We're going after the framework tenders that city property departments and a couple of solar-owning utilities put out for cleaning facades, glass and panels. I'd like a six-rotor spray drone that carries its own water, about 120 a year. It has to lift 30 kg of water and hover 12 minutes with it. Ready to fly without water, it should weigh 47 kg. Some buyers hold a permit that stops at 70 kg take-off, so crews must be able to see how much they may load. They need 8 litres a minute at 10 bar, leaving at least 350 mm ahead of the rotor discs, and they screw on their own G1/4 nozzles. That spray end will get knocked, so it must survive 100 N at its tip.

Crews work from a van. Packed, it must fit a space 1.4 m square and 1.1 m high, with no loose item longer than 1.4 m. Two people should have it ready in ten minutes with nothing more than a hex key. Rotor tips have to stay inside a 3.2 m circle, because they take off from parking bays. Batteries are changed between flights without tools, and no single lift in that job may pass 12 kg. It flies in its own spray, with mild detergent, so IP54. The tenders also ask that a bent arm or leg can be replaced on site with ordinary hand tools.

Build cost should stay under €14,000 with batteries. We have the usual: CNC mills and lathes, laser, press brake, welding, a router, vacuum forming, printers and an anodiser nearby, plus regular suppliers for castings, forgings, extrusions, composites, rubber, plastic mouldings, circuit boards, motors and batteries.

# The design

**What it has to lift**

Target mass plus water is 47 + 30 = 77 kg. My build estimate is heavier, 52.8 kg with both packs, so I size everything for 83 kg. Each rotor then holds 83 × 9.81 / 6 = 136 N in hover. I choose drives with a peak of 220 N, a thrust to weight ratio of 6 × 220 / (83 × 9.81) = 1.62. The load cases are peak thrust on one arm, a landing at twice full weight, and 100 N at the spray tip.

**Rotors inside a parking bay**

The propellers are 864 mm across, on a 975 mm radius. Neighbouring discs clear each other by 111 mm, and the tips sweep 2,814 mm. With 762 mm propellers, hover power would rise by about 864/762, or 13%, and 12 minutes would fall below 11. Filling the whole 3.2 m circle would allow discs of about 990 mm, but the longer arms would raise the bending at the fold by a quarter.

**Getting it into the van**

Fixed arms would leave it over 2 m wide. Folding sideways could fit, but its upright pin would take the whole bending moment of the thrust across its own short length. I fold the arms down by 100 degrees and lay the blades back along them. The blade tips then stand 480 + 144 cos 10° − 93 sin 10° = 606 mm from the centre, so the width is about 1.22 m.

Peak thrust puts 220 N × 0.495 m = 109 N m on the fold. The pin lies 33 mm under the tube's axis, so thrust presses the hinge's end faces together and the latch above carries only its own preload and, on the ground, the arm's weight. With pin and latch exchanged, the latch would carry 109 / 0.066 = 1.65 kN in flight. The lever goes over centre, and a sprung trigger locks it. Three disc springs on the pin brake a dropped arm.

The arm tubes are 40 × 1 mm drawn 7075-T6. At the hub socket's mouth they see 220 × 653 / 1,165 mm³ = 123 MPa, against a yield of 503. Carbon tube would be lighter, but the cost aim decides for aluminium, which also takes reamed bolt holes directly. The price is mass.

**Motors and blades**

A flat outrunner drives each propeller directly. Hover needs an estimated 4.9 N m, against 5.4 rated and 8.5 peak, so a gearbox would only add parts. With so little in hand, the windings' heat in a full-load hover has to be measured. The shaft runs in two 6901 bearings, with 31.5 mm between their centres.

The blades are PPS with 40% glass, moulded over 7075 inserts. At 1,440 blades a year, moulding suits the cost aim better than hand-laid carbon. Full speed pulls an estimated 5.3 kN on each root. The 8 mm pivot bolt is held above and below the root. It bends by about 15 N m, and 15,000 / 50.3 mm³ gives 300 MPa, against a yield of 1,080 for class 12.9.

**Fifty kilos under the hub**

Two 2.5 mm plates, 50 mm apart, grip six arm sockets. Four legs drop from the lower plate at a 20 degree splay, and two braces tie them together. The battery cage stands on the braces and the tank hangs below them, so packs and water load the legs directly.

A landing at 2 g puts 407 N on each leg, 183 mm outside the brace: 75 N m, or 129 MPa in a 22 × 2 mm 7075 tube. The packs sit 35 mm behind the centre to offset the spray boom in front.

One 20 kg battery would break the lifting limit, so there are two of 10 kg. They slide in from the rear between polyethylene rails, behind a gate with three thumb screws.

**Water to the wall**

A fixed lance carries the nozzle forward, and the pilot aims by flying. A powered joint would add mass at the worst place. The nozzle's tip is 1,688 mm ahead of the centre and the front discs reach 1,276 mm, which leaves 412 mm.

The lance is 22 × 2 mm 7075 tube. At its bracket, 100 N gives 100 × 1,464 / 577 mm³ = 254 MPa, against 503. The union's rear cross screws pierce the tube top and bottom, and 100 × 1,156 / 455 mm³ gives 254 MPa there too. It unscrews 420 mm ahead of the hub for transport. Inside run stainless liners of 7 mm bore, sealed by O-rings, so the tubes' bonded joints never hold pressure. They also hold far less water out front than the 18 mm bore of the tube would.

Two diaphragm pumps of 4.6 litres a minute hang between the legs. The standard nozzle has a 2.2 mm orifice, which matches their joint flow at 10 bar. Push-in hoses join tank, pumps and lance.

The tank is rotomoulded HDPE, which resists detergent and needs a much cheaper tool than blow moulding. Beads on its rear face mark 15 to 30 litres. A longer one marks 16.5 litres, the limit for the 70 kg permit.

**Current and leads**

Hover takes about 240 A. Two 28 Ah packs give 56 / 240 h = 14 minutes to empty, or 12 with a seventh left. Each pack plug carries 120 A in hover, against 180 rated. Full thrust draws about 530 A, or 265 A a plug, against 300 for a minute.

A heavy-copper board in the hub feeds one plug for each arm. The leads cross the fold in a nylon sleeve. Folding pulls 44 mm of lead, and a 60 mm loop in the outer tube supplies it.

**Shapes that suit 120 a year**

Both hinge halves are slices of one extrusion, bored and milled. The pod clamps under the motors have their own. Plates and panels are laser cut, and tubes are sawn and drilled in jigs. The canopy is vacuum-formed ASA with 4 degrees of draft, because an injection tool of that size wouldn't pay. The small tees between legs and braces are moulded nylon, since a skewed pair of bores is slow to machine.

Foam closes the canopy's rim and arm notches, membranes back its vents, and grommets seal the leads.

**Building and mending it**

Braces, cage and tank come first, then the legs, pumps and skids. The hub is built on the bench and screwed to the legs. Each outer arm arrives complete, with its motor and controller. Its power and signal plugs pass through the inner tube into the hub, and one cross bolt and two pinch screws hold the arm. An inner tube is bonded in its socket, so the two are replaced together. Legs are cross-bolted.

**Check against the brief**

- Payload and time: with 30 kg, peak thrust is 1.62 times the weight; to be tested. The 12 minutes aren't shown: an estimated 240 A gives just that with a seventh left. A higher measured draw would call for larger packs. At full flow, 30 litres last only 3.3 minutes.
- Dry mass: missed, at an estimated 52.8 kg against 47. The packs must lose the 5.8 kg through denser cells: 2 × 28 Ah × 51.8 V in 14.2 kg is 204 Wh/kg, against 145 now. Their price is open, and so is whether such cells can give the 265 A of full thrust.
- 70 kg permit: not yet shown; the estimate at the long line is 52.8 + 16.5 = 69.3 kg. That leaves only 0.7 kg, so the line's height has to be confirmed by weighing, and lowered if need be. A full tank with both packs is well over it.
- Water: the pumps are rated for 9.2 litres a minute at 10 bar; flow at the nozzle, after the losses in hoses and liners, is to be tested. The G1/4 port is met.
- Nozzle ahead of the discs: met with the standard nozzle, 412 mm against 350. The port's face is at 348 mm, so a crew's own nozzle must stand out at least 2 mm. Tip load: met in the tube, 254 MPa against 503; the screw holes' edges, the bonded union and the bracket are to be tested.
- Rotor circle: met, 2.81 m against 3.2.
- Packed size: met, about 1.22 × 1.17 m and 0.98 m high with the antenna, against 1.4 m square and 1.1 m. The loose front lance is about 1.10 m long, against 1.4.
- Ten-minute set-up: to be tested. Only the lance's lock screw needs a key.
- Battery change: met, without tools and with 10 kg lifts against 12.
- IP54: to be tested, with detergent in the spray. The motors' bearings must be specified as sealed.
- Site repair: met in layout, with hex keys, spanners and side cutters.
- Cost: not costed. Parts, packs and labour have to be priced against €14,000 before any tender. Aluminium tube, shared extrusions, moulded blades and the formed canopy serve it.

Two more weak spots remain. The blades have had no spin test, and their estimated flutter speed is only about a quarter above full speed. They must pass an overspeed run in free air, behind a guard wall, before anyone flies them; a closed pit would choke the flow that makes them flutter. The packs are fused but the arm leads aren't. Each arm needs a fuse on the hub's board that breaks a short fed by both packs but holds the speed controller's 120 A peak, because full thrust takes 530 / 6 = 88 A at 51.8 V and more from nearly empty packs. Under the tray, inside each arm's plug, there is room for a fuse of 45 × 14 mm with its terminals. Whether one that small can break the packs' joint short-circuit current has to be worked out, and that current isn't known yet.

There is no stop button on the aircraft: the radio stops the motors, and pulling the pack plugs isolates it. Anyone reaching for those plugs stands among the rear discs, so the second crew member carries a hand-held motor stop on its own radio link, guarded because in the air it drops the aircraft. Its receiver sits on the flight controller and makes the power module cut that controller's supply until the packs are unplugged. The speed controllers then lose their signal and stop the motors, even if the flight controller hangs. The link's range is to be tested.

**Grounded until fused and spun**

The model below has neither the arm fuses nor the lighter packs. Fuses and the blades' run hold up its release; the excess weight holds up any offer at 47 kg.

design.py (build123d, millimetres) builds the pieces and their assembly, and ends with product, the parts list, where each made piece names the folder of its shop programs. Its other words: bodies: what moves as one, the first standing still; joins: how the copies of a body hold; joints: a tree, each at 0 in the pose drawn; stops: copies that meet at the end of a range; springs: their two ends; cables: drawn only; order: each copy with the way it comes from, and how far; show: about six seconds of the product at work; carries: the load of its use; yearly: how many are made in a year; spec: the ratings, loads, sizes and flows of such a product; drives: what moves each axis; tools: tool points with their payload; balances: it walks, flies, swims or balances. Part 1 of 4:

FILE: design.py
"""Six-rotor cleaning drone with folding arms, an underslung tank and a fixed lance."""

from functools import cache
from math import asin, atan2, cos, degrees, hypot, radians, sin, sqrt, tan

from build123d import *


# ---- Layout. The lance points to -y; arm 1 lies along +x.
ROTOR_R, ARM_Z, ARM_COUNT = 975, 827, 6
ROTOR_ANGLES = (83, -47, 53, 97, -31, 37)  # where each propeller stands, from +x
CLEAR = {3: 3.4, 4: 4.5, 5: 5.5, 6: 6.6}  # clearance holes, ISO 273 medium
PITCH = {3: 0.5, 4: 0.7, 5: 0.8, 6: 1}
G14_D, G14_PITCH = 13.16, 1.337  # pipe thread G1/4, ISO 228
LEAD_IN, MILL_CORNER = 0.5, 3.2
EDGE_BREAK = 0.25  # on both faces of the large plates, round their outlines and windows; it isn't drawn
TIGHT, SNUG = 0.02, 0.03  # a reamed hole under a pin that is pressed in, and over one that slips in
FITTED = 5 + SNUG  # reamed for the close-tolerance M5 bolts that set each motor upright to 0.35 degrees
TUBE_PLAY = 0.2  # seats take drawn tube at its upper limit, +0.15 in EN 754-7

# ---- Hub
PLATE_T = 2.5
LOWER_FLATS, UPPER_FLATS, HATCH_FLATS = (204, 212), (190, 200), (104, 112)  # centre to the sides, and to the arms' faces
SOCKET_W, SOCKET_H, SOCKET_D, SOCKET_HIDDEN_D, SOCKET_NOSE_D = 56, 50, 66, 54, 43
SOCKET_FROM, SOCKET_STEP, SOCKET_TAPER, SOCKET_TO = 145, 198, 238, 322
SOCKET_BOLTS, POST_R = (156, 188), 225
SOCKET_RELIEF, SOCKET_SCREW, SOCKET_PINS, POST_PIN, PIN_D, PIN_L = (46, 237, 295), (204, 16), (172, 206), 7, 4, 6
PIN_SLOT = (5.2, 4.2)  # the inner pin places a socket in a reamed hole; the outer one only aims it, in a radial slot
HUB_LOW, HUB_HIGH = ARM_Z - SOCKET_H / 2, ARM_Z + SOCKET_H / 2
HUB_UNDER = HUB_LOW - PLATE_T
SIDES = [30 + 60 * k for k in range(ARM_COUNT)]
RAIL_SIDES, GRILLE_SIDES = (330, 210, 30, 150), (330, 210)
RAIL_L, RAIL_BACK, RAIL_H, RAIL_SCREW = 96, 186, 19, (191.5, 26)
# The grommets' hole, and the place and size of each lead that they seal; then bearing and radius of each
PACK_GROMMET, SIDE_GROMMET, FRONT_GROMMET = (28, ((0, 6, 10), (0, -6, 10))), (16, ((3, 0, 5), (-3, 2.5, 3), (-3, -2.5, 3))), (12, ((0, -2.5, 3), (0, 2.5, 3)))
GROMMETS = {PACK_GROMMET: [(30, 132), (150, 132)], SIDE_GROMMET: [(330, 128), (210, 128)], FRONT_GROMMET: [(288, 112)]}

# ---- Canopy; its heights count from the rim
SEAL_T, SEAL_SQUEEZE, SEAL_W = 4, 1.3, 5.5
NOTCH_SEAL_R, NOTCH_SEAL_T, NOTCH_SEAL_W, NOTCH_SEAL_SQUEEZE = 201, 10, (64, 62), 1.6
CANOPY_Z = HUB_LOW + SEAL_T - SEAL_SQUEEZE
CANOPY_FLATS, CANOPY_DRAFT, CANOPY_WALL, CANOPY_EDGE = (200, 208), 4, 2, 8
DOME_R, DOME_TOP, CROWN_RISE, CROWN_SLOPE = 330, 135, 6, 35
CROWN_VALLEY, CROWN_TIP, CROWN_SPREAD = (120, 112), (192, 72), 33  # radius and height of the star's valleys and tips
CHEVRON, CHEVRON_SPREAD, GABLE_W, GABLE_H, GABLE_SLOPE = (92, 122), 21, 128, 92, 24  # the wide valley over the front, and the gable under it
RIB_R, RIB_PROUD, RIB_TOP = 12, 3, 68
NOTCH_D, NOTCH_R, NOTCH_H = 63, 213.5, 51  # the notches' ends are a disc cutter's
GRILLE_W, GRILLE_H, GRILLE_T, GRILLE_LOW, GRILLE_SCREW, GRILLE_ROWS = 88, 56, 1, 5, 38, (11, 55)
GRILLE_SLOT, GRILLE_SLOTS, VENT_D, VENT_STEP = (3, 32), 12, 20, 24
FILTER = (78, 28, 0.4)

# ---- Arms
TUBE_D, TUBE_WALL = 40, 1
TUBE_SEAT = TUBE_D + TUBE_PLAY
JOINT_R = 490  # the plane in which the hinge's halves meet
SLEEVE_D, SLEEVE_FLAT, SLEEVE_L, SLEEVE_HOLE, SLEEVE_STOP, SPINE = 45, 21.5, 70, 36, 7, 23
LOOM_D, LOOM_Z, GUIDE_T, GUIDE_FLANGE, GUIDE_EDGE, GUIDE_SLOT = 12.5, -9.1, 4, 1, 1.5, 6  # the leads' sleeve and its guides
GUIDE_POST, GUIDE_DRAFT, LOOM_CLIP_AT = (3.5, 14, 15), 0.5, 9  # the guide's post for the loom's clip: thick, wide, long; and the clip's place on it
LOOM_CLIP_D, LOOM_CLIP_W, LOOM_CLIP_T, LOOM_CLIP_SCREW, LOOM_CLIP_END = 12, 10, 1.2, 14, 19  # nylon P-clip for M4
TUBE_END_GAP = 0.6  # a tube stops this short of its guide, so that the cross bolt alone sets its place
RIB_W, RIB_LOW, RIB_HIGH, LUG_ROOT_R = 24, -45, 40, 5.5
CROSS_BOLT, PINCH_X, PINCH_Z, PINCH_LOW, SLIT_W, SLIT_END, SLIT_R = 50, (47, 60), -27.5, -32.5, 1.6, 46, 25
FOLD_PIN, FOLD_PIN_D, KNUCKLE_R, FORK_W, TONGUE_W, TONGUE_R, TONGUE_END, HEEL, FOLD = (-10, -33), 8, 9.5, 12.1, 10, 9, 21, (3, 9.5), 100
BUSH_D, BUSH_L, BUSH_FLANGE = 10, 5.5, 15
PIN_HEAD, BRAKE_SPRING, BRAKE_SPRINGS = (10, 13), (16, 8.2, 0.9), 3  # the fold's brake
LATCH_PIVOT, DOWEL_D, PIVOT_LUG_R, LATCH_FORK, LEVER_W = (-8, 32), 5, 5.5, 12.3, 12
CATCH, CATCH_D, CATCH_THROW, CATCH_JOURNAL, CATCH_HEAD, CATCH_LUG_R = (14, 33), 5.5, 0.5, 7, (10, 8, 2.5), 6.5
LEVER_BACK, LEVER_TOP, LEVER_CORNER, LEVER_UNDER, LEVER_END, HOOK_LOW, BELLY = -14.5, 43, 2, 37, (80, 41), 26, (0.5, 23.1)
TRIGGER_PIVOT, TRIGGER_R, TRIGGER_W, TRIGGER_SLOPE, TRIGGER_TIP, TRIGGER_ROOF = (66, 34.5), 3.7, 6, 25, (99, 27.5), 38.5
KEEPER, KEEPER_D, KEEPER_LUG_R = (66, 28), 3, 4
SPRING_X, SPRING_D, SPRING_WIRE, SPRING_COILS, SPRING_FREE, SPRING_SEAT_D, SPRING_SEAT = 74, 4, 0.4, 6, 10.5, 4.4, (31.5, 40)
CORNER_ARM = (LEVER_BACK + LEVER_CORNER - LATCH_PIVOT[0], LEVER_TOP - LEVER_CORNER - LATCH_PIVOT[1])
LATCH_OPEN = 180 + degrees(asin((LATCH_PIVOT[1] - SPINE - LEVER_CORNER) / hypot(*CORNER_ARM)) - atan2(*CORNER_ARM[::-1]))  # the lever's back corner lies on its fork's floor
ROOF_ARM = (LEVER_END[0] - TRIGGER_PIVOT[0], TRIGGER_ROOF - TRIGGER_PIVOT[1])
TRIGGER_OPEN = TRIGGER_SLOPE + degrees(atan2(*ROOF_ARM[::-1]) - asin(TRIGGER_R / hypot(*ROOF_ARM)))  # the trigger's back meets the lever's end
TUBE_END = ROTOR_R + 57

# ---- Motor pods, about the point where the rotor's axis meets the arm's
POD_FROM, POD_RING_FROM, POD_TO, POD_W, POD_FLANGE, POD_WEB_W = -85, -45, 49, 56, (20.5, 24), 28
POD_RIB_W, POD_RIB_LOW, POD_PINCH, POD_SLIT, POD_SLOT_W = 16, -29, (12, -25.6), 15, 8
POD_BOLT_X, POD_WAY_X, POD_WAY_D, POD_WEEPS, POD_WEEP_D, POD_LEAD_IN = -8, 10, 24, (10, 40), 3, 0.3  # the way passes an XT90 plug
TUBE_WEEP_D = 4  # behind the clamp's weeps
MOTOR_SCREWS = [(x, y) for x in (-27.5, 27.5) for y in (-24, 24)]
BASE_SCREWS = [(14, -18), (14, 18)]  # hold the motor on the case while its phases are plugged in
CASE_H, CASE_WALL, CASE_TOP, CASE_CORNER, CASE_BOSS_R = 26, 2, 3, 3.5, 4.5
FIN_TO, FIN_H, FIN_T, FIN_COUNT = -57, 11, 2, 8
ESC_X, ESC_SIZE, ESC_END, ESC_SCREWS = -46, (68, 33, 20), 14, [(-53.5, -11), (-53.5, 11)]
ESC_FACE = ESC_X + ESC_SIZE[0] / 2
PHASE_LANES, PHASE_Z, BULLET, BULLET_SLEEVE = (-12.5, 0, 12.5), 31.5, (5.5, 10), (7.5, 14)  # the phases' sockets and their 5.5 mm bullet plugs
COIL_R, SERVICE_LOOP, PLUG_LOOP = 15.5, (140, 35, 8), (255, 36, 3)  # slack leads lie against the tube's wall: start, rise of a quarter turn, quarter turns
PHASE_X, LEAD_D = 31, 5.2
PHASE_GROMMET = (14.5, ((-1.7, -2.9, LEAD_D), (3.3, 0, LEAD_D), (-1.7, 2.9, LEAD_D)))
LEAD_BUSH = (POD_WAY_D, ((0, 6, LEAD_D), (0, -6, LEAD_D), (-6.5, 5.5, 3), (6.5, -5.5, 3)))  # minus, plus, signal and lamp
LEAD_BUSH_SQUEEZE = 0.7
MOTOR_Z = POD_FLANGE[1] + CASE_H
LAMP_BACK = ROTOR_R + POD_WEEPS[-1] + POD_WEEP_D / 2
CAP_GAP = 0.7  # the cap's mouth stands off the clamp by more than its gate's vestige
CAP_D, CAP_L, CAP_WALL, CAP_TAB, CAP_RIBS, CAP_RIB_D, CAP_PIP_D = 47, 18, 3, (18, 37, 12), 6, 3.6, 7

# ---- Motors and propellers
BASE_D, BASE_T, PILOT_D, PILOT_H, TOWER_D, TOWER_H, DRAIN_D = 96, 6, 28, 2, 32, 37.5, 18
BEARING_BORE, BEARING_D, BEARING_W = 12, 24, 6  # 6901
STATOR_D, STATOR_Z, STATOR_H, TEETH, POLES = 96, 9, 20, 36, 42
MOTOR_D, RING_BORE, RING_Z, MAGNET_T, MAGNET_Z = 104, 101, (8.5, 30), 2, (9, 28)
BELL_RIM, BELL_WEB, BELL_TOP, BOSS_D, BOSS_TOP = 39, 38.5, 42, 34, 50
FAN_HOLES, FAN_HOLE_D, FAN_HOLE_Z, BELL_VENTS, BELL_VENT_D, BELL_VENT_R = 24, 5, 34, 6, 14, 31
SHAFT_HEAD = (16, 2)
HUB_SCREWS = [(x, y) for x in (-8.5, 8.5) for y in (-8.5, 8.5)]
PIVOT_R, ROOT_R, ROOT_T, ROOT_L, PIVOT_D, YOKE_T, YOKE_TOP_T = 30, 17, 10, 19, 8, 4, 3
ROOT_PLAY = 0.8  # the hub's block clears the gate's vestige behind the eye, 0.5 proud at most
ROOT_BUSH_D, ROOT_HOLE, WASHER_D, WASHER_T, WAVE = 12, 12.1, 30, 1, (24, 8.4, 1)  # bush, friction discs and wave spring as fitted
ROOT_GAP = ROOT_T + 2 * WASHER_T + WAVE[2]
BLADE_Z = BOSS_TOP + YOKE_T + WAVE[2] + WASHER_T + ROOT_T / 2
BLADE_SWING = degrees(2 * atan2(ROOT_R + ROOT_PLAY, ROOT_R))  # the root meets the hub's block
NECK_T, BLADE_EDGE_T = 7, 0.9  # a blade first flutters at 1.25 times full speed
# The metal insert in each root: a boss round the bush, with a hole for the mould's pin, and a tang with holes that the melt keys into
ROOT_BOSS_D, ROOT_PIN, TANG_T, TANG_L, TANG_TAPER, TANG_TIP_W = 26, (9.5, 2.5), 2.5, 42, 28, 14
TANG_KEY_D, TANG_KEYS = 6, [(18.5, 0), (26, -6), (26, 6), (35.5, 0)]
# from the pivot: distance, leading edge, trailing edge, thickness, pitch angle
BLADE_ROWS = [(ROOT_L, ROOT_R, -ROOT_R, NECK_T, 0), (TANG_L, 21, -25, 6.4, 4), (66, 26, -36, 5.8, 15), (98, 30, -47, 5.8, 19), (140, 29, -42, 5.7, 16),
              (200, 26, -34, 5.4, 12), (270, 21, -25, 4.2, 9.5), (335, 17, -21, 3, 7.5), (378, 12, -18, 2.1, 6.5), (402, 4, -15, 1.6, 6)]

# ---- Landing gear; places on a leg count from the skid's axis
SKID_X, SKID_Z, SKID_D, SKID_WALL, SKID_L, SLEEVE_FOAM = 426, 21, 20, 2.5, 790, (42, 200)
LEG_Y, LEG_D, LEG_WALL, SPLAY = 90, 22, 2, 20
LEG_TOP = (HUB_UNDER - SKID_Z) / cos(radians(SPLAY))
LEG_SOCKET_D, LEG_SOCKET_HEAD, LEG_SOCKET_NECK, LEG_SOCKET_L, LEG_SOCKET_FLOOR, LEG_SOCKET_BOLT, LEG_SCREW_Y = 28, 36, 22, 62, 24, 44, 10
TEE_WALL, TEE_RUN, TEE_BRANCH, TEE_BOLT, TEE_BOSS_D, TEE_BOSS_H, TEE_GAP, TEE_DRAFT = 3.5, 44, 48, 34, 11, 15.5, 0.6, 1
SKID_TEE_W, SKID_TEE_RUN_D, SKID_TEE_BRANCH_D, SKID_TEE_FLOOR = 29, 26, 28, 12
BRACE_Z, BRACE_WALL, BRACE_GAP, BRACE_BOLTS = 525, 1.5, 16, (-168, 168)
BRACE_ON_LEG = (BRACE_Z - SKID_Z) / cos(radians(SPLAY))
BRACE_X = SKID_X - (BRACE_Z - SKID_Z) * tan(radians(SPLAY))
CLIP_ROWS, CLIP_W, CLIP_D, CLIP_SCREW, CLIP_EAR, CLIP_FACE, CLIP_BACK = (275, 378), 14, 28, 22, 28, 5, -7
TIES, TIE_EYE = (600, 725), (15.2, 4.2)
PUMP_PLATE, PUMP_PLATE_W, PUMP_PAD_T = (250, 500), 150, 2
PUMP_AT, PUMP_FOOT, PUMP_PORT, PUMP_INLET_Y, PUMP_OUTLET_Z = (-30, 0, 355), 33, -16, 40, 50
PUMP_SCREWS = [(y, z) for y in (-22, 22) for z in (-62, 8)]
PUMP_PLUG, PUMP_ROTOR = (-12, 12, 14), (28, 40, -95)  # the plug; the rotor's diameter, length and lower end

# ---- Battery cage
PANEL_T, DECK_T, CAGE_W, CAGE_L, CAGE_H, POST_W = 1.2, 2, 240, 384, 225, 10
DECK_Z = BRACE_Z + SKID_D / 2 + DECK_T
POST_X, POST_Y = CAGE_W / 2 - PANEL_T - POST_W / 2, CAGE_L / 2 - PANEL_T - POST_W / 2
POSTS = [(x, y) for y in (-POST_Y, POST_Y) for x in (-POST_X, 0, POST_X)]
END_ROWS, SIDE_ROWS, SPARE_HOLES = (19, 116, 214), (30, 203), [(x, 186) for x in (-41, -11, 11, 41)] + [(-30, 172), (30, 172)]  # the spare holes take an accessory under the lance
PLUG_PANEL, PLUG_PANEL_T, PACK_PLUG, PACK_PLUG_V, PLUG_SCREW_X = (206, 250), 3, (44, 20, 24, 32), 235, 27
PACK, PACK_X, PACK_Y, PACK_PAD_T, PACK_HANDLE = (98, 310, 194), 55.5, 35, 4, (86, 44, 10, 100)
PACK_RAIL, PACK_RAIL_SCREWS, PACK_RAIL_PILOT, TOP_RAIL_Y, PACK_PLAY, GATE_H = (12, 20), (-100, 0, 100), 3.4, 100, 0.5, 40
PACK_RAIL_L, TOP_RAIL_Z = CAGE_W - 2 * PANEL_T, PACK_PAD_T + PACK[2] + PACK_PLAY
FLOOR_RAILS = [Pos(k * 2 * PACK_X, PACK_Y) * Rot(0, 0, 90) for k in (-1, 0, 1)] + [Pos(0, PACK_Y - PACK[1] / 2 - PACK_RAIL[0] / 2)]  # three guides and the front stop
PACK_PLUG_SCREWS = [(s * PACK_X + t * PLUG_SCREW_X, PACK_PLUG_V) for s in (1, -1) for t in (1, -1)]

# ---- Tank
TANK_PLATE, TANK_W, TANK_REAR, TANK_TOP, TANK_LOW, TANK_WALL = (430, 400), 380, 185, 499, 232, 3
TANK_EDGE, TANK_BLEND, GROOVE_EDGE = 10, 4, 7
TANK_PLATE_Z = BRACE_Z - SKID_D / 2 - PANEL_T
# a point on each facet, with the bearing and the rise of its normal; those that face sideways are mirrored
TANK_FACETS = [((TANK_W / 2, 0, 0), 0, 0), ((TANK_W / 2, 0, 385), 0, -14), ((70, -270, 440), -46, -14), ((0, -330, 364), -90, -57), ((0, -165, 254), -90, -80),
               ((0, 0, TANK_LOW), 0, -90), ((0, TANK_REAR, 0), 90, 0), ((0, TANK_REAR, 350), 90, -32), ((TANK_W / 2, 150, 440), 45, -10)]
TANK_BODY = [((0, 0, TANK_TOP), 0, 90), ((0, -158, 0), -90, 0), ((108, -158, 475), -76, 5)]
TANK_NOSE = [((0, -158, 452), -90, 80), ((0, -290, 0), -90, 0), ((0, -110, 0), 90, 0)]
TANK_SPINE = [((0, 0, TANK_TOP - 1), 0, 90), ((30, 0, TANK_TOP), 0, 6), ((0, -260, 0), -90, 0), ((0, -120, 0), 90, 0), ((0, 0, 400), 0, -90)]  # leads the air to the neck
TANK_GROOVE = [((158, 0, 345), 180, 14), ((180, 0, 350), 0, 70), ((170, -102, 300), -100, 0), ((170, -22, 300), 100, 0)]
TANK_MARKS, FILL_LINE, MARK = (372, 405, 437, 471), 382, (30, 120, 1.6, 0.6)  # 15 to 30 litres, and the limit with both packs; a mark's length, the line's, their radius and rise
NECK_AT, NECK_TILT, NECK_D, NECK_THREAD, NECK_PITCH, NECK_H, NECK_HOLE, MOUTH_D = (0, -277, 498), 8, 132, 110, 3, 18, 96, 88
OUTLET_Y, OUTLET_HOLE, OUTLET_H = 70, 20, 12
INSERT_Z, INSERT_D, INSERT_L, BOSS_FLANGE, TANK_BOSS_L = 440, 8, 12.7, 2, 18
PLATE_WINDOW, PLATE_STRIP, STRAP = (210, 48), 45, (16, 2, 28)  # the blade straps' width and thickness as wound, and their spacing
HANGER_W, HANGER_LOW, HANGER_FLANGE, HANGER_BEND, HANGER_SCREWS = 90, 424, 38, 3, [(-14, -30), (-14, 30)]
LID_D, LID_WALL, LID_TOP, LID_SKIRT, LID_DISH, LID_SEAL_T, LID_SQUEEZE, LID_SEAL_BORE, VENT_HOLE = 121, 3, 11, 16, 98, 3, 1, 100, 8
LID_RIBS, FLUTE_D, FLUTE_R, FLUTE_LOW = 36, 6, 61, -12  # the dish is shallow, so that a boring bar passes under it
LID_Z = NECK_H + LID_SEAL_T - LID_SQUEEZE
SUCTION_TEE, DELIVERY_TEE, TEE_PORT, HOSE_IN, HOSE_BEND = (0, 15, 36), (0, 0, 786), 27, 15, 70

# ---- Lance; places count along it from the hub's front
LANCE_AT, LANCE_DIP, LANCE_D, LANCE_WALL = (0, -200, 779), 2.5, 22, 2  # the wall takes 120 N at the nozzle
LANCE_FROM, LANCE_JOINT, LANCE_TO = -56, 420, 1402
LINER, LINER_PLAY, O_RING, O_GROOVE = (8, 7), 0.1, 1.5, (10.5, 2)
LINER_LEAD = (0.3, 1)  # a 17 degree lead-in on each end, deeper than the O-ring's squeeze of 0.25, its edges rounded (ISO 3601-2)
UNION_D, UNION_BODY_D, UNION_COLLAR, UNION_GRIP, LOCK_Z = 30, 24, 5, 30, -3.3
UNION_SPIGOT, UNION_PIN, UNION_SEAL = 60, 10, 20  # each spigot's length in its tube; its cross screws and the rear one's O-ring, from its tip
UNION_THREAD, UNION_PITCH, UNION_THREAD_L, UNION_NECK, UNION_ROOM, UNION_WEB = 22, 1.5, 13, (19.6, 5), 18, 18
LANCE_END_L, LANCE_END_SPIGOT, LINER_PROUD, PORT_L = 24, 20, 5, 12
NOZZLE_HEX, NOZZLE_HEX_L, NOZZLE_L, NOZZLE_THREAD_L, NOZZLE_BORE, ORIFICE, NOZZLE_SEAL_T = 17, 11, 62, 12, 6, 2.2, 1.5
BRACKET_W, BRACKET_Z, BRACKET_UNDER, BRACKET_D, BRACKET_EAR, BRACKET_PINCH = 90, (-56, 25), 11, 29, (25, -7), (19, (0, 17))
BRACKET_SCREWS = [(x, y) for x in (-30, 30) for y in (-150, -182)]
BRACKET_SPARES = [(-35, -212), (35, -212)]  # two screws on its nose take an accessory
WEB = (8, 44)

# ---- Antennas and electronics
MAST_FOOT, MAST_D, MAST_SEAT, MAST_TOP, PUCK, THUMB_BEARING = (24, 34), 10, 16, 964, (68, 16), 40
BAR_POST, BAR_Z, BAR_D, BAR_FROM, BAR_TO = (22, 68), 903, 16, 175, 270  # each bar is mitred 3 clear of the crown
RING_R, RING_W, RING_D, RING_EAR, RING_SCREW, RING_FOOT, WHIP_OUT, WHIP = 345, 8, 46, 42, 30, 31, 31, (8, 112)
RING_PAD, RING_PAD_H, RING_PAD_SCREW = 25.5, 24, 8  # a pad with two screws on each flank takes an accessory
BOARD_R, BOARD_T, BOARD_Z, TRAY_RISE, TRAY, TRAY_T, TRAY_SLOT = 80, 2.4, HUB_LOW + 8, 25, (150, 110), 1.5, 10
STACK = [(x, y) for x in (-30, 30) for y in (-30, 30)]
PACK_LEADS, SMALL_PLUGS, PLUG_R, LEAD_PITCH, LEAD_HOLE = (30, 150), (330, 210, 270), 62, 17, 8
TERMINAL, LUG = (12, 9), (13, 2.5, 28, 5)  # the pack leads' terminals and ring lugs
SHROUD, SHROUD_WALL, SHROUD_CHANNEL, SHROUD_WINDOW, LUG_BARREL = (-9, 30, 20), 2, 13.4, (14.2, 12.3, 1.6), 11  # back, front and height of the lugs' shroud
PLUG_PINS, PLUG_HOLE, SMALL_PINS, SMALL_HOLE = 10.9, 3.8, 5, 1.9  # XT90PW and XT30PW
TRAY_Z = BOARD_Z + BOARD_T + TRAY_RISE

X, Y, Z = Vector(1, 0, 0), Vector(0, 1, 0), Vector(0, 0, 1)
UP = (Align.CENTER, Align.CENTER, Align.MIN)


# ---- Features that many pieces share

def polar(r, angle):
    return r * cos(radians(angle)), r * sin(radians(angle))


def toward(bearing, rise):
    return Vector(*polar(cos(radians(rise)), bearing), sin(radians(rise)))


def at(point, way=Z):
    """The place whose z points along way."""
    return Plane(point, z_dir=way).location


def rod(point, way, d, length, mode=Mode.ADD):
    with Locations(at(point, way)):
        Cylinder(d / 2, length, align=UP, mode=mode)


def hole(point, way, d, depth):
    rod(point, way, d, depth, Mode.SUBTRACT)


def cross_hole(point, way, d, length=80):
    hole(Vector(point) - way * (length / 2), way, d, length)


def tapped(point, way, m, depth):
    """A blind thread, and its core hole three pitches deeper."""
    hole(point, way, m, depth)
    hole(point, way, m - PITCH[m], depth + 3 * PITCH[m])


def block(xs, ys, zs, mode=Mode.ADD):
    with Locations([(sum(xs) / 2, sum(ys) / 2, sum(zs) / 2)]):
        Box(*(abs(b - a) for a, b in (xs, ys, zs)), mode=mode)


def outline(corners):
    """A face through corners (u, v), or (u, v, radius) where they are rounded."""
    face = Face(Wire.make_polygon([c[:2] for c in corners]))
    for c in corners:
        if len(c) > 2:
            face = face.fillet_2d(c[2], [face.vertices().sort_by_distance((*c[:2], 0))[0]])
    return face if face.normal_at().Z > 0 else -face


def turned(profile, mode=Mode.ADD):
    """Revolves a profile of (radius, z) about z."""
    revolve(Plane.XZ * outline(profile), Axis.Z, mode=mode)


def side_cut(corners, width, mode=Mode.ADD):
    """Extrudes an outline of (x, z) to both sides of y = 0."""
    extrude(Plane.XZ * outline(corners), width / 2, both=True, mode=mode)


def holes_2d(points, d):
    with Locations(*points):
        Circle(d / 2, mode=Mode.SUBTRACT)


def twelve_sided(side, arm, r):
    """The hub's plan: six sides, and six faces across the arms."""
    half = 2 * (side - arm * cos(radians(30)))
    return outline([(*polar(hypot(arm, half), 60 * k + s * degrees(atan2(half, arm))), r) for k in range(6) for s in (-1, 1)])


def faceted(facets, inset, blank):
    """What is left of blank behind all facets, each set in by inset."""
    for point, bearing, rise in facets:
        way = toward(bearing, rise)
        blank = blank.split(Plane(Vector(point) - way * inset, z_dir=way), Keep.BOTTOM)
    return blank


def plain_tube(d, wall, z0, z1, holes=()):
    with BuildPart() as p:
        rod((0, 0, z0), Z, d, z1 - z0)
        hole((0, 0, z0), Z, d - 2 * wall, z1 - z0)
        for z, way, size in holes:
            cross_hole((0, 0, z), way, size)
    return p.part


def revolved(profile):
    with BuildPart() as p:
        turned(profile)
    return p.part


def ring(d, bore, h):
    return plain_tube(d, (d - bore) / 2, 0, h)


# ---- Hub

def leg_screws():
    x = SKID_X - (HUB_UNDER - SKID_Z) * tan(radians(SPLAY))
    return [(s * x, t * LEG_Y + u * LEG_SCREW_Y) for s in (1, -1) for t in (1, -1) for u in (1, -1)]


def rail_screws():
    r, half = RAIL_SCREW
    return [polar(hypot(r, half), a + s * degrees(atan2(half, r))) for a in RAIL_SIDES for s in (1, -1)]


def socket_bolts():
    return [polar(r, 60 * k) for k in range(ARM_COUNT) for r in SOCKET_BOLTS]


def socket_pin_holes():
    return [polar(SOCKET_PINS[0], 60 * k) for k in range(ARM_COUNT)]


def socket_screws():
    r, half = SOCKET_SCREW
    return [polar(hypot(r, half), 60 * k + s * degrees(atan2(half, r))) for k in range(ARM_COUNT) for s in (1, -1)]


@cache
def make_lower_plate():
    with BuildPart() as p:
        with BuildSketch():
            add(twelve_sided(*LOWER_FLATS, 10))
            holes_2d(socket_bolts(), CLEAR[6])
            holes_2d(leg_screws(), CLEAR[5])
            holes_2d(rail_screws() + socket_screws() + BRACKET_SCREWS, CLEAR[4])
            holes_2d(socket_pin_holes(), PIN_D + SNUG)
            with PolarLocations(SOCKET_PINS[1], ARM_COUNT):
                SlotOverall(*PIN_SLOT, mode=Mode.SUBTRACT)
            holes_2d(STACK, CLEAR[3])
            for (d, _), places in GROMMETS.items():
                holes_2d([polar(r, a) for a, r in places], d)
        extrude(amount=PLATE_T)
    return p.part


@cache
def make_upper_plate():
    """A ring round the hatch through which the plugs and the tray are reached"""
    with BuildPart() as p:
        with BuildSketch():
            add(twelve_sided(*UPPER_FLATS, 10))
            add(twelve_sided(*HATCH_FLATS, 20), mode=Mode.SUBTRACT)
            holes_2d(socket_bolts(), CLEAR[6])
            holes_2d(BRACKET_SCREWS, CLEAR[4])
            for a in SIDES[:4] + SIDES[5:]:  # a key reaches the legs' screws through these
                with Locations(polar(160, a)):
                    SlotOverall(84, 40, rotation=a + 90, mode=Mode.SUBTRACT)
        extrude(amount=PLATE_T)
    return p.part


SOCKET_PROFILE = [(TUBE_SEAT / 2 + LEAD_IN, SOCKET_FROM), (SOCKET_HIDDEN_D / 2, SOCKET_FROM), (SOCKET_HIDDEN_D / 2, SOCKET_STEP - 12), (SOCKET_D / 2, SOCKET_STEP),
                  (SOCKET_D / 2, SOCKET_TAPER), (SOCKET_NOSE_D / 2, SOCKET_TO), (TUBE_SEAT / 2 + LEAD_IN, SOCKET_TO), (TUBE_SEAT / 2, SOCKET_TO - LEAD_IN), (TUBE_SEAT / 2, SOCKET_FROM + LEAD_IN)]
SOCKET_HOLES = [*((r, Y, CLEAR[6]) for r in SOCKET_BOLTS), (POST_R, Y, FITTED)]
SOCKET_THREAD = 7


@cache
def make_arm_socket():
    """Square at the hub, round at its nose. Like the tubes it lies along z, with y up."""
    with BuildPart() as p:
        turned(SOCKET_PROFILE)
        block((-SOCKET_W / 2, SOCKET_W / 2), (-SOCKET_H / 2, SOCKET_H / 2), (0, SOCKET_TO), Mode.INTERSECT)
        for r, way, d in SOCKET_HOLES:
            cross_hole((0, 0, r), way, d)
        d, start, end = SOCKET_RELIEF
        hole((0, 0, start), Z, d, end - start)  # the tube is bonded on two lands
        for r, way in (*((r, -Y) for r in SOCKET_PINS), (POST_R + POST_PIN, Y)):
            hole((0, 0, r), way, PIN_D - TIGHT, SOCKET_H)
        for s in (1, -1):
            tapped((s * SOCKET_SCREW[1], -SOCKET_H / 2, SOCKET_SCREW[0]), Y, 4, SOCKET_THREAD)
    return p.part


def skirt(bearing, across, up, out=0):
    """A place on the canopy's outside, with z out of it."""
    way = toward(bearing, CANOPY_DRAFT)
    plane = Plane(Vector(*polar(CANOPY_FLATS[0], bearing), 0), x_dir=toward(bearing + 90, 0), z_dir=way)
    return plane.location * Pos(across, up, out)


@cache
def canopy_form(inset):
    """The canopy's outside, or what lies inset under it: a dome on twelve facets, with a star-shaped crown, and a gable and a rib in front."""
    facets = [((*polar(CANOPY_FLATS[1 - k % 2], 30 * k), 0), 30 * k, CANOPY_DRAFT) for k in range(12)]
    centre = Pos(0, 0, DOME_TOP - DOME_R) * Rot(90, 0, 0) * Rot(0, 0, 90)
    dome = faceted([*facets, ((0, 0, -20), 0, -90)], inset, centre * Solid.make_sphere(DOME_R - inset))
    dome = dome.fillet(CANOPY_EDGE - inset, [e for e in dome.edges() if e.center().Z > 0])
    tips = [((*polar(CROWN_TIP[0], 60 * k), CROWN_TIP[1]), 60 * k, CROWN_SLOPE) for k in range(6)]
    crown = faceted([*tips, ((0, 0, CROWN_TIP[1] - 6), 0, -90)], inset, centre * Solid.make_sphere(DOME_R + CROWN_RISE - inset))
    for a in SIDES:
        (r, z), spread, flat = (CHEVRON, CHEVRON_SPREAD, 8) if a == 270 else (CROWN_VALLEY, CROWN_SPREAD, 24)
        corner = Vector(*polar(r, a), z)
        valley = [(corner + toward(a - 90 * s, 0) * flat, a + 180 + s * spread, -CROWN_SLOPE) for s in (-1, 1)] + [(corner, a + 180, -CROWN_SLOPE)]
        crown -= faceted(valley, -inset, Pos(-400, -400, 0) * Solid.make_box(800, 800, 200))
    roof = [((0, -CANOPY_FLATS[0], GABLE_H), a, 90 - GABLE_SLOPE) for a in (0, 180)]
    gable = faceted([*roof, facets[9]], inset, Pos(-GABLE_W / 2 + inset, -250, 0) * Solid.make_box(GABLE_W - 2 * inset, 150, 200))
    gable = gable.fillet(CANOPY_EDGE - inset, [e for e in gable.edges() if e.center().Z > RIB_TOP and abs(e.center().X) < 40 and e.center().Y < -110])
    rib = skirt(270, 0, RIB_TOP, RIB_PROUD - RIB_R) * Rot(-90, 0, 0)
    r = RIB_R - inset
    rib = rib * Solid.revolve(Plane.XZ * outline([(0, -80), (r, -80), (r, r, r - 0.5), (0, r)]), 360, Axis.Z)
    return dome + (crown & faceted(facets, inset + CANOPY_EDGE, Pos(-400, -400, 0) * Solid.make_box(800, 800, 200))) + gable + rib


def canopy_holes():
    """Place and size of each hole in the skirt."""
    low, high = GRILLE_ROWS
    return ([(skirt(a, s * GRILLE_SCREW, low), CLEAR[4]) for a in RAIL_SIDES for s in (1, -1)]
            + [(skirt(a, s * GRILLE_SCREW, high), CLEAR[3]) for a in GRILLE_SIDES for s in (1, -1)]
            + [(skirt(a, k * VENT_STEP, (low + high) / 2), VENT_D) for a in GRILLE_SIDES for k in (-1, 0, 1)])


@cache
def make_canopy():
    with BuildPart() as p:
        add(canopy_form(0))
        add(canopy_form(CANOPY_WALL), mode=Mode.SUBTRACT)
        split(bisect_by=Plane.XY)
        with PolarLocations(NOTCH_R, ARM_COUNT):
            Cylinder(NOTCH_D / 2, 2 * NOTCH_H, mode=Mode.SUBTRACT)
        for place, d in canopy_holes():
            with Locations(place):
                Cylinder(d / 2, 10, mode=Mode.SUBTRACT)
    return p.part


@cache
def make_canopy_rail():
    """Lies along y on the lower plate, against the skirt's inside"""
    lift = Pos(0, 0, CANOPY_Z - HUB_LOW)
    with BuildPart() as p:
        block((RAIL_BACK, CANOPY_FLATS[0]), (-RAIL_L / 2, RAIL_L / 2), (0, RAIL_H))
        split(bisect_by=Plane(lift * skirt(0, 0, 0, -CANOPY_WALL)), keep=Keep.BOTTOM)
        for s in (1, -1):
            hole((RAIL_SCREW[0], s * RAIL_SCREW[1], 0), Z, 4, RAIL_H)
            cross_hole((lift * skirt(0, s * GRILLE_SCREW, GRILLE_ROWS[0])).position, toward(0, CANOPY_DRAFT), 4)
    return p.part


@cache
def make_canopy_seal():
    """Lies under one side of the rim and round its corners, from one arm's seal to the next."""
    def edge(inset):
        side, arm = LOWER_FLATS[0] - inset, LOWER_FLATS[1] - inset
        x, y = tuple(Vector(polar(arm, 30)) + Vector(polar(NOTCH_SEAL_W[0] / 2, -60)))[:2]
        corner = 2 * (arm - side * cos(radians(30)))
        return [(x, y), (side, corner, 10 - inset), (side, -corner, 10 - inset), (x, -y)]

    with BuildPart() as p:
        extrude(outline(edge(0) + edge(SEAL_W)[::-1]), SEAL_T)
    return p.part


@cache
def make_notch_seal():
    """Straddles an arm's socket and fills the canopy's notch"""
    (low, high), foot = NOTCH_SEAL_W, -SOCKET_H / 2
    top = CANOPY_Z + NOTCH_H + NOTCH_SEAL_SQUEEZE - ARM_Z
    with BuildSketch() as socket:
        Circle(SOCKET_D / 2)
        Rectangle(SOCKET_W, SOCKET_H, mode=Mode.INTERSECT)
    with BuildPart() as p:
        with BuildSketch():
            add(outline([(-low / 2, foot), (low / 2, foot), (high / 2, top), (-high / 2, top)]))
            add(socket.sketch, mode=Mode.SUBTRACT)
        extrude(amount=NOTCH_SEAL_T)
    return p.part


@cache
def make_grille():
    with BuildPart() as p:
        with BuildSketch():
            with Locations((0, GRILLE_LOW + GRILLE_H / 2)):
                RectangleRounded(GRILLE_W, GRILLE_H, 4)
                with GridLocations(2 * GRILLE_SLOT[0], 0, GRILLE_SLOTS, 1):
                    SlotOverall(GRILLE_SLOT[1], GRILLE_SLOT[0], rotation=90, mode=Mode.SUBTRACT)
            for row, m in zip(GRILLE_ROWS, (4, 3)):
                holes_2d([(-GRILLE_SCREW, row), (GRILLE_SCREW, row)], CLEAR[m])
        extrude(amount=GRILLE_T)
    return p.part


# ---- Arms

TUBE_GAP = SLEEVE_STOP + GUIDE_FLANGE + TUBE_END_GAP
INNER_TUBE = (TUBE_D, TUBE_WALL, SOCKET_FROM, JOINT_R - TUBE_GAP, [*SOCKET_HOLES, (JOINT_R - CROSS_BOLT, X, FITTED)])
OUTER_TUBE = (TUBE_D, TUBE_WALL, JOINT_R + TUBE_GAP, TUBE_END, [(JOINT_R + CROSS_BOLT, X, FITTED), (ROTOR_R + POD_BOLT_X, X, FITTED), *((ROTOR_R + x, X, TUBE_WEEP_D) for x in POD_WEEPS)])


@cache
def make_inner_tube():
    return plain_tube(*INNER_TUBE)


@cache
def make_outer_tube():
    with BuildPart() as p:
        add(plain_tube(*OUTER_TUBE))
        hole((0, 0, ROTOR_R + POD_WAY_X), Y, POD_WAY_D, TUBE_D)  # the leads' way up to the controller
        hole((0, 0, ROTOR_R + POD_WEEPS[-1]), -Y, TUBE_WEEP_D, TUBE_D)  # drains the open arm, as the weeps beside it do the folded one
    return p.part


@cache
def hinge_section():
    """The extrusion that both halves are cut from, as (y, z)."""
    with BuildSketch() as s:
        Circle(SLEEVE_D / 2)
        Rectangle(2 * SLEEVE_FLAT, SLEEVE_D, mode=Mode.INTERSECT)
        with Locations((0, (RIB_LOW + RIB_HIGH) / 2)):
            Rectangle(RIB_W, RIB_HIGH - RIB_LOW)
        Circle(SLEEVE_HOLE / 2, mode=Mode.SUBTRACT)
    return s.face()


def pinch_lug(side):
    a, b = PINCH_X[0] - 6, PINCH_X[1] + 6
    return [(side * (a - 4), -SPINE, LUG_ROOT_R), (side * a, PINCH_LOW, 3), (side * b, PINCH_LOW, 3), (side * SLEEVE_L, -SPINE)]


def sleeve_features(side):
    """The tube's seat, slit, pinch screws and cross bolt of the half on that side of the joint."""
    end, way = Vector(side * SLEEVE_L, 0, 0), X * -side
    hole(end, way, TUBE_SEAT, SLEEVE_L - SLEEVE_STOP)
    with Locations(at(end, way)):
        Cone(TUBE_SEAT / 2 + LEAD_IN, TUBE_SEAT / 2, LEAD_IN, align=UP, mode=Mode.SUBTRACT)
    with Locations(at((0, 0, 0), -way)):
        Cone(SLEEVE_HOLE / 2 + LEAD_IN, SLEEVE_HOLE / 2, LEAD_IN, align=UP, mode=Mode.SUBTRACT)
    with BuildSketch(Plane.XZ, mode=Mode.PRIVATE) as slit:
        with Locations((side * (SLIT_END + SLEEVE_L / 2), -TUBE_D / 2 + 1 - SLIT_R)):
            SlotCenterToCenter(SLEEVE_L, 2 * SLIT_R)
    extrude(slit.sketch, SLIT_W / 2, both=True, mode=Mode.SUBTRACT)
    for x in PINCH_X:
        hole((side * x, 0, PINCH_Z), Y, CLEAR[4], RIB_W)
        hole((side * x, 0, PINCH_Z), -Y, 4, RIB_W)
    cross_hole((side * CROSS_BOLT, 0, 0), Y, FITTED)


@cache
def make_inner_hinge():
    """The fixed half: a fork for the fold's pin below, whose oblong head it keeps from turning, and one for the lever above."""
    (px, pz), (qx, qz), r, knuckle = FOLD_PIN, LATCH_PIVOT, PIVOT_LUG_R, KNUCKLE_R - 1
    with BuildPart() as p:
        extrude(Plane.YZ * hinge_section(), SLEEVE_L, dir=-X)
        side_cut([(-SLEEVE_L, SPINE), (qx - r - 9, SPINE, LUG_ROOT_R), (qx - r + 1, qz + r, r), (qx + r + 0.5, qz + r, r), (0, SPINE), (0, -SPINE),
                  (px + KNUCKLE_R, pz - KNUCKLE_R, knuckle), (px - KNUCKLE_R, pz - KNUCKLE_R, knuckle), (px - KNUCKLE_R - 3, -SPINE, LUG_ROOT_R), *pinch_lug(-1)], SLEEVE_D, Mode.INTERSECT)
        for z, w in ((1, LATCH_FORK), (-1, FORK_W)):
            block((-32, 0), (-w / 2, w / 2), (z * SPINE, z * 50), Mode.SUBTRACT)
        sleeve_features(-1)
        cross_hole((px, 0, pz), Y, FOLD_PIN_D)
        with BuildSketch(Plane.XZ), Locations(FOLD_PIN):
            SlotOverall(PIN_HEAD[1], PIN_HEAD[0], rotation=90)
        extrude(amount=RIB_W, mode=Mode.SUBTRACT)
        cross_hole((qx, 0, qz), Y, DOWEL_D - TIGHT)
    return p.part


CATCH_AXIS = (CATCH[0], CATCH[1] - CATCH_THROW)


@cache
def make_outer_hinge():
    """The folding half: a tongue whose heel stops the fold, and forks for the catch pin and the trigger's keeper."""
    (px, pz), (cx, cz), (kx, kz), r, k = FOLD_PIN, CATCH_AXIS, KEEPER, CATCH_LUG_R, KEEPER_LUG_R
    touch, along = Vector(px, pz) + Vector(polar(-SPINE - pz, 90 + FOLD)), Vector(polar(1, 180 + FOLD))
    heel = [tuple(touch + along * d)[:2] for d in HEEL]
    with BuildPart() as p:
        extrude(Plane.YZ * hinge_section(), SLEEVE_L, dir=X)
        side_cut([(SLEEVE_L, SPINE), (SLEEVE_L, kz + k, k - 0.5), (kx - k + 1, kz + k, k - 0.5), (kx - k - 5, SPINE, LUG_ROOT_R), (cx + r + 8, SPINE, LUG_ROOT_R), (cx + r - 1, cz + r, r), (cx - r + 1, cz + r, r),
                  (4.5, SPINE, LUG_ROOT_R), (0, SPINE), (0, -SPINE), *pinch_lug(1)], SLEEVE_D, Mode.INTERSECT)
        block((0, SLEEVE_L), (-LATCH_FORK / 2, LATCH_FORK / 2), (SPINE, 50), Mode.SUBTRACT)
        side_cut([(0, 1 - SPINE), (0, pz + TONGUE_R), (px - TONGUE_R, pz + TONGUE_R, TONGUE_R), (px - TONGUE_R, pz - 1), *heel, (px + 7, heel[1][1], 7), (TONGUE_END - 3, -SPINE, LUG_ROOT_R), (TONGUE_END, -SPINE), (TONGUE_END, 1 - SPINE)], TONGUE_W)
        sleeve_features(1)
        cross_hole((px, 0, pz), Y, BUSH_D)
        hole((cx, 0, cz), -Y, CATCH_JOURNAL, RIB_W)
        hole((cx, 0, cz), Y, 4 + SNUG, RIB_W)
        cross_hole((kx, 0, kz), Y, KEEPER_D - TIGHT)
    return p.part


CHANNEL_W, CHANNEL_FROM = TRIGGER_W + 0.2, TRIGGER_PIVOT[0] - 8


@cache
def make_latch_lever():
    """Its hook draws the catch pin 0.8 home and passes dead centre 2.6 degrees before it lies on the pin.
    With the arm folded its belly stops it 2 degrees further on, where the pin lifts it by the ramp behind the hook."""
    (cx, cz), (qx, qz), (tx, tz), (end, top) = CATCH, LATCH_PIVOT, TRIGGER_PIVOT, LEVER_END
    face, roof, cheek = cx + CATCH_D / 2, cz + CATCH_D / 2, tz - 4
    with BuildPart() as p:
        side_cut([(LEVER_BACK, LEVER_TOP, LEVER_CORNER), (LEVER_BACK, qz - 5.5, 5.5), (*BELLY, 1.5), (cx - 5, roof, 2.6), (face, roof, 2.6), (face, HOOK_LOW, 1), (face + 3, HOOK_LOW, 1), (face + 18, LEVER_UNDER, 6),
                  (tx - 12, LEVER_UNDER, 6), (tx - 5, cheek, 3), (tx + 6, cheek, 3), (end, LEVER_UNDER), (end, top, 2), (face + 5, LEVER_TOP)], LEVER_W)
        with BuildSketch(Plane.XY.offset(TRIGGER_ROOF)), Locations((end, 0)):
            SlotCenterToCenter(2 * (end - CHANNEL_FROM), CHANNEL_W)
        extrude(amount=-10, mode=Mode.SUBTRACT)
        cross_hole((qx, 0, qz), Y, DOWEL_D + SNUG)
        cross_hole((tx, 0, tz), Y, KEEPER_D - TIGHT)
        hole((SPRING_X, 0, SPRING_SEAT[1]), -Z, SPRING_SEAT_D, 5)
    return p.part

@cache
def make_latch_trigger():
    """The safety catch in the lever's tail. It snaps under the keeper on a 45 degree ramp, and its toe stops it when it is free."""
    (tx, tz), (kx, kz), (end, tip), r = TRIGGER_PIVOT, KEEPER, TRIGGER_TIP, TRIGGER_R
    wall, lip, low = kx + KEEPER_D / 2, kz - KEEPER_D / 2 - 0.2, SPINE + 0.4
    apex = (tx + r * tan(radians(TRIGGER_SLOPE / 2)), tz + r)
    knee = tuple(Vector(apex) + Vector(polar(21, -TRIGGER_SLOPE)))[:2]
    with BuildPart() as p:
        side_cut([(tx - 6, tz + r, 0.5), (tx - 6, tz + 1, 1), (tx - 3, tz - 4.3, 3), (wall, tz - 4.3, 1.3), (wall, lip, 1.3), (kx - 1, lip), (kx + 2, low), (kx + 5, low, 1), (SPRING_X, SPRING_SEAT[0] - 2, 3),
                  (knee[0] - 1, tip - 1, 6), (end, tip - 1, 0.9), (end, tip + 1, 0.9), (*knee, 6), (*apex, r)], TRIGGER_W)
        cross_hole((tx, 0, tz), Y, KEEPER_D + 0.1)
        hole((SPRING_X, 0, SPRING_SEAT[0]), Z, SPRING_SEAT_D, 10)
    return p.part


@cache
def make_latch_spring():
    return ring(SPRING_D, SPRING_D - 2 * SPRING_WIRE, SPRING_SEAT[1] - SPRING_SEAT[0])


CATCH_END, CATCH_THREAD, CATCH_NECK = 12.5, 4.5, -RIB_W / 2 - LATCH_FORK / 2 - 0.3  # from the shoulder that the nut draws against the fork
CATCH_PROFILE = [(0, CATCH_NECK - CATCH_HEAD[2]), (CATCH_HEAD[0] / 2, CATCH_NECK - CATCH_HEAD[2]), (CATCH_HEAD[0] / 2, CATCH_NECK), (CATCH_JOURNAL / 2 - 0.02, CATCH_NECK), (CATCH_JOURNAL / 2 - 0.02, 0),
                 (2, 0), (2, CATCH_END - LEAD_IN), (2 - LEAD_IN, CATCH_END), (0, CATCH_END)]
CATCH_CRANK_L = LATCH_FORK + 0.2


@cache
def make_catch_pin():
    """Its middle is eccentric: turned by its flats and locked by its nut, it sets the latch's pull and takes up wear"""
    with BuildPart() as p:
        turned(CATCH_PROFILE)
        hole((0, 0, 0), -Z, CATCH_HEAD[0], CATCH_CRANK_L)
        rod((CATCH_THROW, 0, 0), -Z, CATCH_D, CATCH_CRANK_L)
        block((-10, 10), (-CATCH_HEAD[1] / 2, CATCH_HEAD[1] / 2), (-30, 30), Mode.INTERSECT)
    return p.part


PIN_R, PIN_HEAD_L, PIN_THREAD = FOLD_PIN_D / 2 - 0.015, 7, (19.5, 31.5)  # from the head's face
FOLD_PIN_PROFILE = [(0, 0), (PIN_R, 0), (PIN_R, PIN_THREAD[1] - 1), (PIN_R - 1, PIN_THREAD[1]), (0, PIN_THREAD[1])]


@cache
def make_fold_pin():
    """Its head slides in one cheek and presses the tongue's bushes against the other: the disc springs' 3 kN brake the fold with 6.5 N m."""
    with BuildPart() as p:
        turned(FOLD_PIN_PROFILE)
        with BuildSketch():
            SlotOverall(PIN_HEAD[1] - 0.1, PIN_HEAD[0] - 0.05)
        extrude(amount=-PIN_HEAD_L)
    return p.part


GUIDE_HOLE, LOOM_CLIP_R, LOOM_CLIP_LEGS = LOOM_D + 1, LOOM_CLIP_D / 2 + LOOM_CLIP_T, 2 * LOOM_CLIP_T + 0.2
# On the post's drafted face, where the clip's screw passes: x is up, and z out of the face.
LOOM_CLIP_SEAT = Pos(-LOOM_CLIP_R, LOOM_Z + LOOM_CLIP_SCREW, -GUIDE_FLANGE) * Rot(0, GUIDE_DRAFT, 0) * Plane((0, 0, -LOOM_CLIP_AT), x_dir=Y, z_dir=X).location


@cache
def guide_blank():
    """The lead guide as moulded."""
    r, flange, (t, w, l) = SLEEVE_HOLE / 2 + 0.04, TUBE_D / 2 - 0.1, GUIDE_POST
    with BuildPart() as p:
        turned([(0, -GUIDE_FLANGE), (flange, -GUIDE_FLANGE), (flange, 0), (r, 0), (r, GUIDE_T - GUIDE_FLANGE - LEAD_IN), (r - 0.2, GUIDE_T - GUIDE_FLANGE), (0, GUIDE_T - GUIDE_FLANGE)])
        cross_hole((0, LOOM_Z, 0), Z, GUIDE_HOLE)
        fillet([e for e in p.edges().filter_by(GeomType.CIRCLE) if e.radius < LOOM_D], GUIDE_EDGE)
        block((0, flange), (LOOM_Z - GUIDE_SLOT / 2, LOOM_Z + GUIDE_SLOT / 2), (-GUIDE_T, GUIDE_T), Mode.SUBTRACT)
        with BuildSketch(Plane.XY.offset(-GUIDE_FLANGE).reverse()), Locations((-LOOM_CLIP_R - t / 2, -LOOM_Z - LOOM_CLIP_SCREW + 2)):
            RectangleRounded(t, w, 1)
        extrude(amount=l, taper=GUIDE_DRAFT)
    return p.part


@cache
def make_lead_guide():
    """Holds the leads' sleeve under the cross bolt and clear of the closing faces. The leads are laid in through its slot,
    and on the fixed half a clip on its post takes the fold's pull, through the flange, to the seat's floor"""
    with BuildPart() as p:
        add(guide_blank())
        with Locations(LOOM_CLIP_SEAT):
            Cylinder(CLEAR[4] / 2, 3 * GUIDE_POST[0], mode=Mode.SUBTRACT)
    return p.part


# ---- Motor pods

@cache
def pod_section(bore):
    """The pod clamp's extrusion, as (y, z)."""
    with BuildSketch() as s:
        Circle(SLEEVE_D / 2)
        Rectangle(2 * SLEEVE_FLAT, SLEEVE_D, mode=Mode.INTERSECT)
        for w, z0, z1 in ((POD_W, *POD_FLANGE), (POD_WEB_W, 0, POD_FLANGE[0]), (POD_RIB_W, POD_RIB_LOW, 0)):
            with Locations((0, (z0 + z1) / 2)):
                Rectangle(w, z1 - z0)
        Circle(bore / 2, mode=Mode.SUBTRACT)
    return s.face()


@cache
def make_pod_clamp():
    """Three rings under a flange; the middle one is slit and pinched. The motor's screws lie in the slots between them."""
    slot = MOTOR_SCREWS[-1][0]
    with BuildPart() as p:
        extrude(Plane.YZ.offset(POD_FROM) * pod_section(TUBE_SEAT), POD_TO - POD_FROM, dir=X)
        block((POD_FROM, POD_RING_FROM), (-30, 30), (-40, POD_FLANGE[0]), Mode.SUBTRACT)
        for s in (1, -1):
            block((s * (slot - POD_SLOT_W / 2), s * (slot + POD_SLOT_W / 2)), (-30, 30), (-40, POD_FLANGE[0]), Mode.SUBTRACT)
            block((s * slot, s * 60), (-30, 30), (-40, -SPINE), Mode.SUBTRACT)
            hole((s * POD_PINCH[0], 0, POD_PINCH[1]), Y, CLEAR[3], POD_RIB_W / 2)
            hole((s * POD_PINCH[0], 0, POD_PINCH[1]), -Y, 3, POD_RIB_W / 2)
        block((-slot, slot), (-SLIT_W / 2, SLIT_W / 2), (-40, 0), Mode.SUBTRACT)
        for x, y in MOTOR_SCREWS:
            hole((x, y, POD_FLANGE[0]), Z, CLEAR[4], 10)
        hole((POD_WAY_X, 0, 0), Z, POD_WAY_D, 30)
        cross_hole((POD_BOLT_X, 0, 0), Y, FITTED)
        for x in POD_WEEPS:
            cross_hole((x, 0, 0), Y, POD_WEEP_D)
        hole((POD_WEEPS[-1], 0, 0), -Z, POD_WEEP_D, TUBE_D)
        with Locations(at((POD_RING_FROM, 0, 0), X)):
            Cone(TUBE_SEAT / 2 + POD_LEAD_IN, TUBE_SEAT / 2, POD_LEAD_IN, align=UP, mode=Mode.SUBTRACT)
    return p.part


@cache
def make_controller_case():
    """An upturned tub under the motor, with cooling fins over the controller. Its rim and the motor's pilot are bedded in non-setting sealant."""
    half, slot = POD_W / 2 - CASE_WALL, MOTOR_SCREWS[-1]
    inner = slot[1] - CASE_BOSS_R
    side = [(POD_FROM + CASE_WALL, half, CASE_CORNER)]
    for x in (-slot[0], slot[0]):
        side += [(x - CASE_BOSS_R, half, CASE_CORNER), (x - CASE_BOSS_R, inner, 3), (x + CASE_BOSS_R, inner, 3), (x + CASE_BOSS_R, half, CASE_CORNER)]
    side += [(POD_TO - CASE_WALL, half, CASE_CORNER)]
    with BuildPart() as p:
        block((POD_FROM, POD_TO), (-POD_W / 2, POD_W / 2), (0, CASE_H))
        with Locations(((POD_FROM + FIN_TO) / 2, 0, CASE_H)), GridLocations(0, (POD_W - FIN_T) / (FIN_COUNT - 1), 1, FIN_COUNT):
            Box(FIN_TO - POD_FROM, FIN_T, FIN_H, align=UP)
        extrude(outline(side + [(x, -y, r) for x, y, r in side[::-1]]), CASE_H - CASE_TOP, mode=Mode.SUBTRACT)
        for (x, y), d in [((0, 0), PILOT_D), ((PHASE_X, 0), PHASE_GROMMET[0]), *((s, CLEAR[4]) for s in MOTOR_SCREWS), *((s, CLEAR[3]) for s in BASE_SCREWS), *((s, 3) for s in ESC_SCREWS)]:
            hole((x, y, 0), Z, d, CASE_H)
    return p.part


@cache
def make_end_cap():
    """The position lamp's lens, with a lug under it."""
    (w, reach, deep), r, draft = CAP_TAB, CAP_D / 2, tan(radians(1))
    with BuildPart() as p:
        turned([(0, 0), (r, 0), (r - CAP_L * draft, CAP_L - 3, 3), (r - 10, CAP_L), (0, CAP_L)])
        extrude(outline([(-w / 2, -10), (-w / 2, -reach, 6), (w / 2, -reach, 6), (w / 2, -10)]), deep, taper=1)
        with PolarLocations(r - 0.6, CAP_RIBS):
            Cone(CAP_RIB_D / 2, CAP_RIB_D / 2 - 0.3, CAP_L - 5, align=UP)
        with Locations((0, 0, CAP_L)):
            Cone(CAP_PIP_D / 2, CAP_PIP_D / 2 - 1, 1, align=UP)
        turned([(0, 0), (TUBE_SEAT / 2 + 0.11, 0), (TUBE_SEAT / 2, CAP_L - 6, 2), (r - 11, CAP_L - CAP_WALL), (0, CAP_L - CAP_WALL)], Mode.SUBTRACT)
        extrude(outline([(-w / 2 + 2.5, -r - 0.5, 1), (-w / 2 + 2.5, 2.5 - reach, 3.5), (w / 2 - 2.5, 2.5 - reach, 3.5), (w / 2 - 2.5, -r - 0.5, 1)]), deep - 2.5, taper=1, mode=Mode.SUBTRACT)
    return p.part


# ---- Motors and propellers

SEAT_R, WAIST_R = BEARING_D / 2 + 0.012, BEARING_D / 2 - 1.25
BASE_PROFILE = [(SEAT_R + LEAD_IN, -PILOT_H), (PILOT_D / 2 - 0.35, -PILOT_H), (PILOT_D / 2 - 0.03, -PILOT_H + 0.3), (PILOT_D / 2 - 0.03, 0), (BASE_D / 2, 0), (BASE_D / 2, 2.5), (BASE_D / 2 - 7, BASE_T), (TOWER_D / 2 + 3, BASE_T),
                (TOWER_D / 2 + 3, STATOR_Z), (TOWER_D / 2 - 0.02, STATOR_Z), (TOWER_D / 2 - 0.02, TOWER_H - LEAD_IN), (TOWER_D / 2 - LEAD_IN, TOWER_H), (SEAT_R + LEAD_IN, TOWER_H), (SEAT_R, TOWER_H - LEAD_IN),
                (SEAT_R, TOWER_H - BEARING_W), (WAIST_R, TOWER_H - BEARING_W), (WAIST_R, BEARING_W), (SEAT_R, BEARING_W), (SEAT_R, -PILOT_H + LEAD_IN)]
BELL_PROFILE = [(RING_BORE / 2 - 1.5, MAGNET_Z[1]), (RING_BORE / 2 - 0.35, MAGNET_Z[1]), (RING_BORE / 2 - 0.02, MAGNET_Z[1] + 0.3), (RING_BORE / 2 - 0.02, RING_Z[1]), (MOTOR_D / 2, RING_Z[1]), (MOTOR_D / 2, BELL_RIM), (MOTOR_D / 2 - 7, BELL_TOP),
                (BOSS_D / 2, BELL_TOP), (BOSS_D / 2, BOSS_TOP), (BEARING_BORE / 2 + LEAD_IN, BOSS_TOP), (BEARING_BORE / 2, BOSS_TOP - LEAD_IN), (BEARING_BORE / 2, BELL_WEB), (MOTOR_D / 2 - 8, BELL_WEB), (RING_BORE / 2 - 1.5, BELL_WEB - 2)]
SHAFT_R, SHAFT_PRESS_R = BEARING_BORE / 2 - 0.005, BEARING_BORE / 2 + 0.02
SHAFT_END = 0.4  # short of the lower bearing's face, so that the screw clamps both inner rings and their spacer
SHAFT_PROFILE = [(0, SHAFT_END), (SHAFT_R - LEAD_IN, SHAFT_END), (SHAFT_R, SHAFT_END + LEAD_IN), (SHAFT_R, TOWER_H + 0.2), (SHAFT_PRESS_R, BELL_WEB - 0.2), (SHAFT_PRESS_R, BOSS_TOP), (SHAFT_HEAD[0] / 2 - 0.02, BOSS_TOP),
                 (SHAFT_HEAD[0] / 2 - 0.02, BOSS_TOP + SHAFT_HEAD[1] - 0.3), (SHAFT_HEAD[0] / 2 - 0.3, BOSS_TOP + SHAFT_HEAD[1]), (0, BOSS_TOP + SHAFT_HEAD[1])]
SHAFT_THREAD = 13
SPACER = (15, 12.2, TOWER_H - 2 * BEARING_W)  # across, bore, length
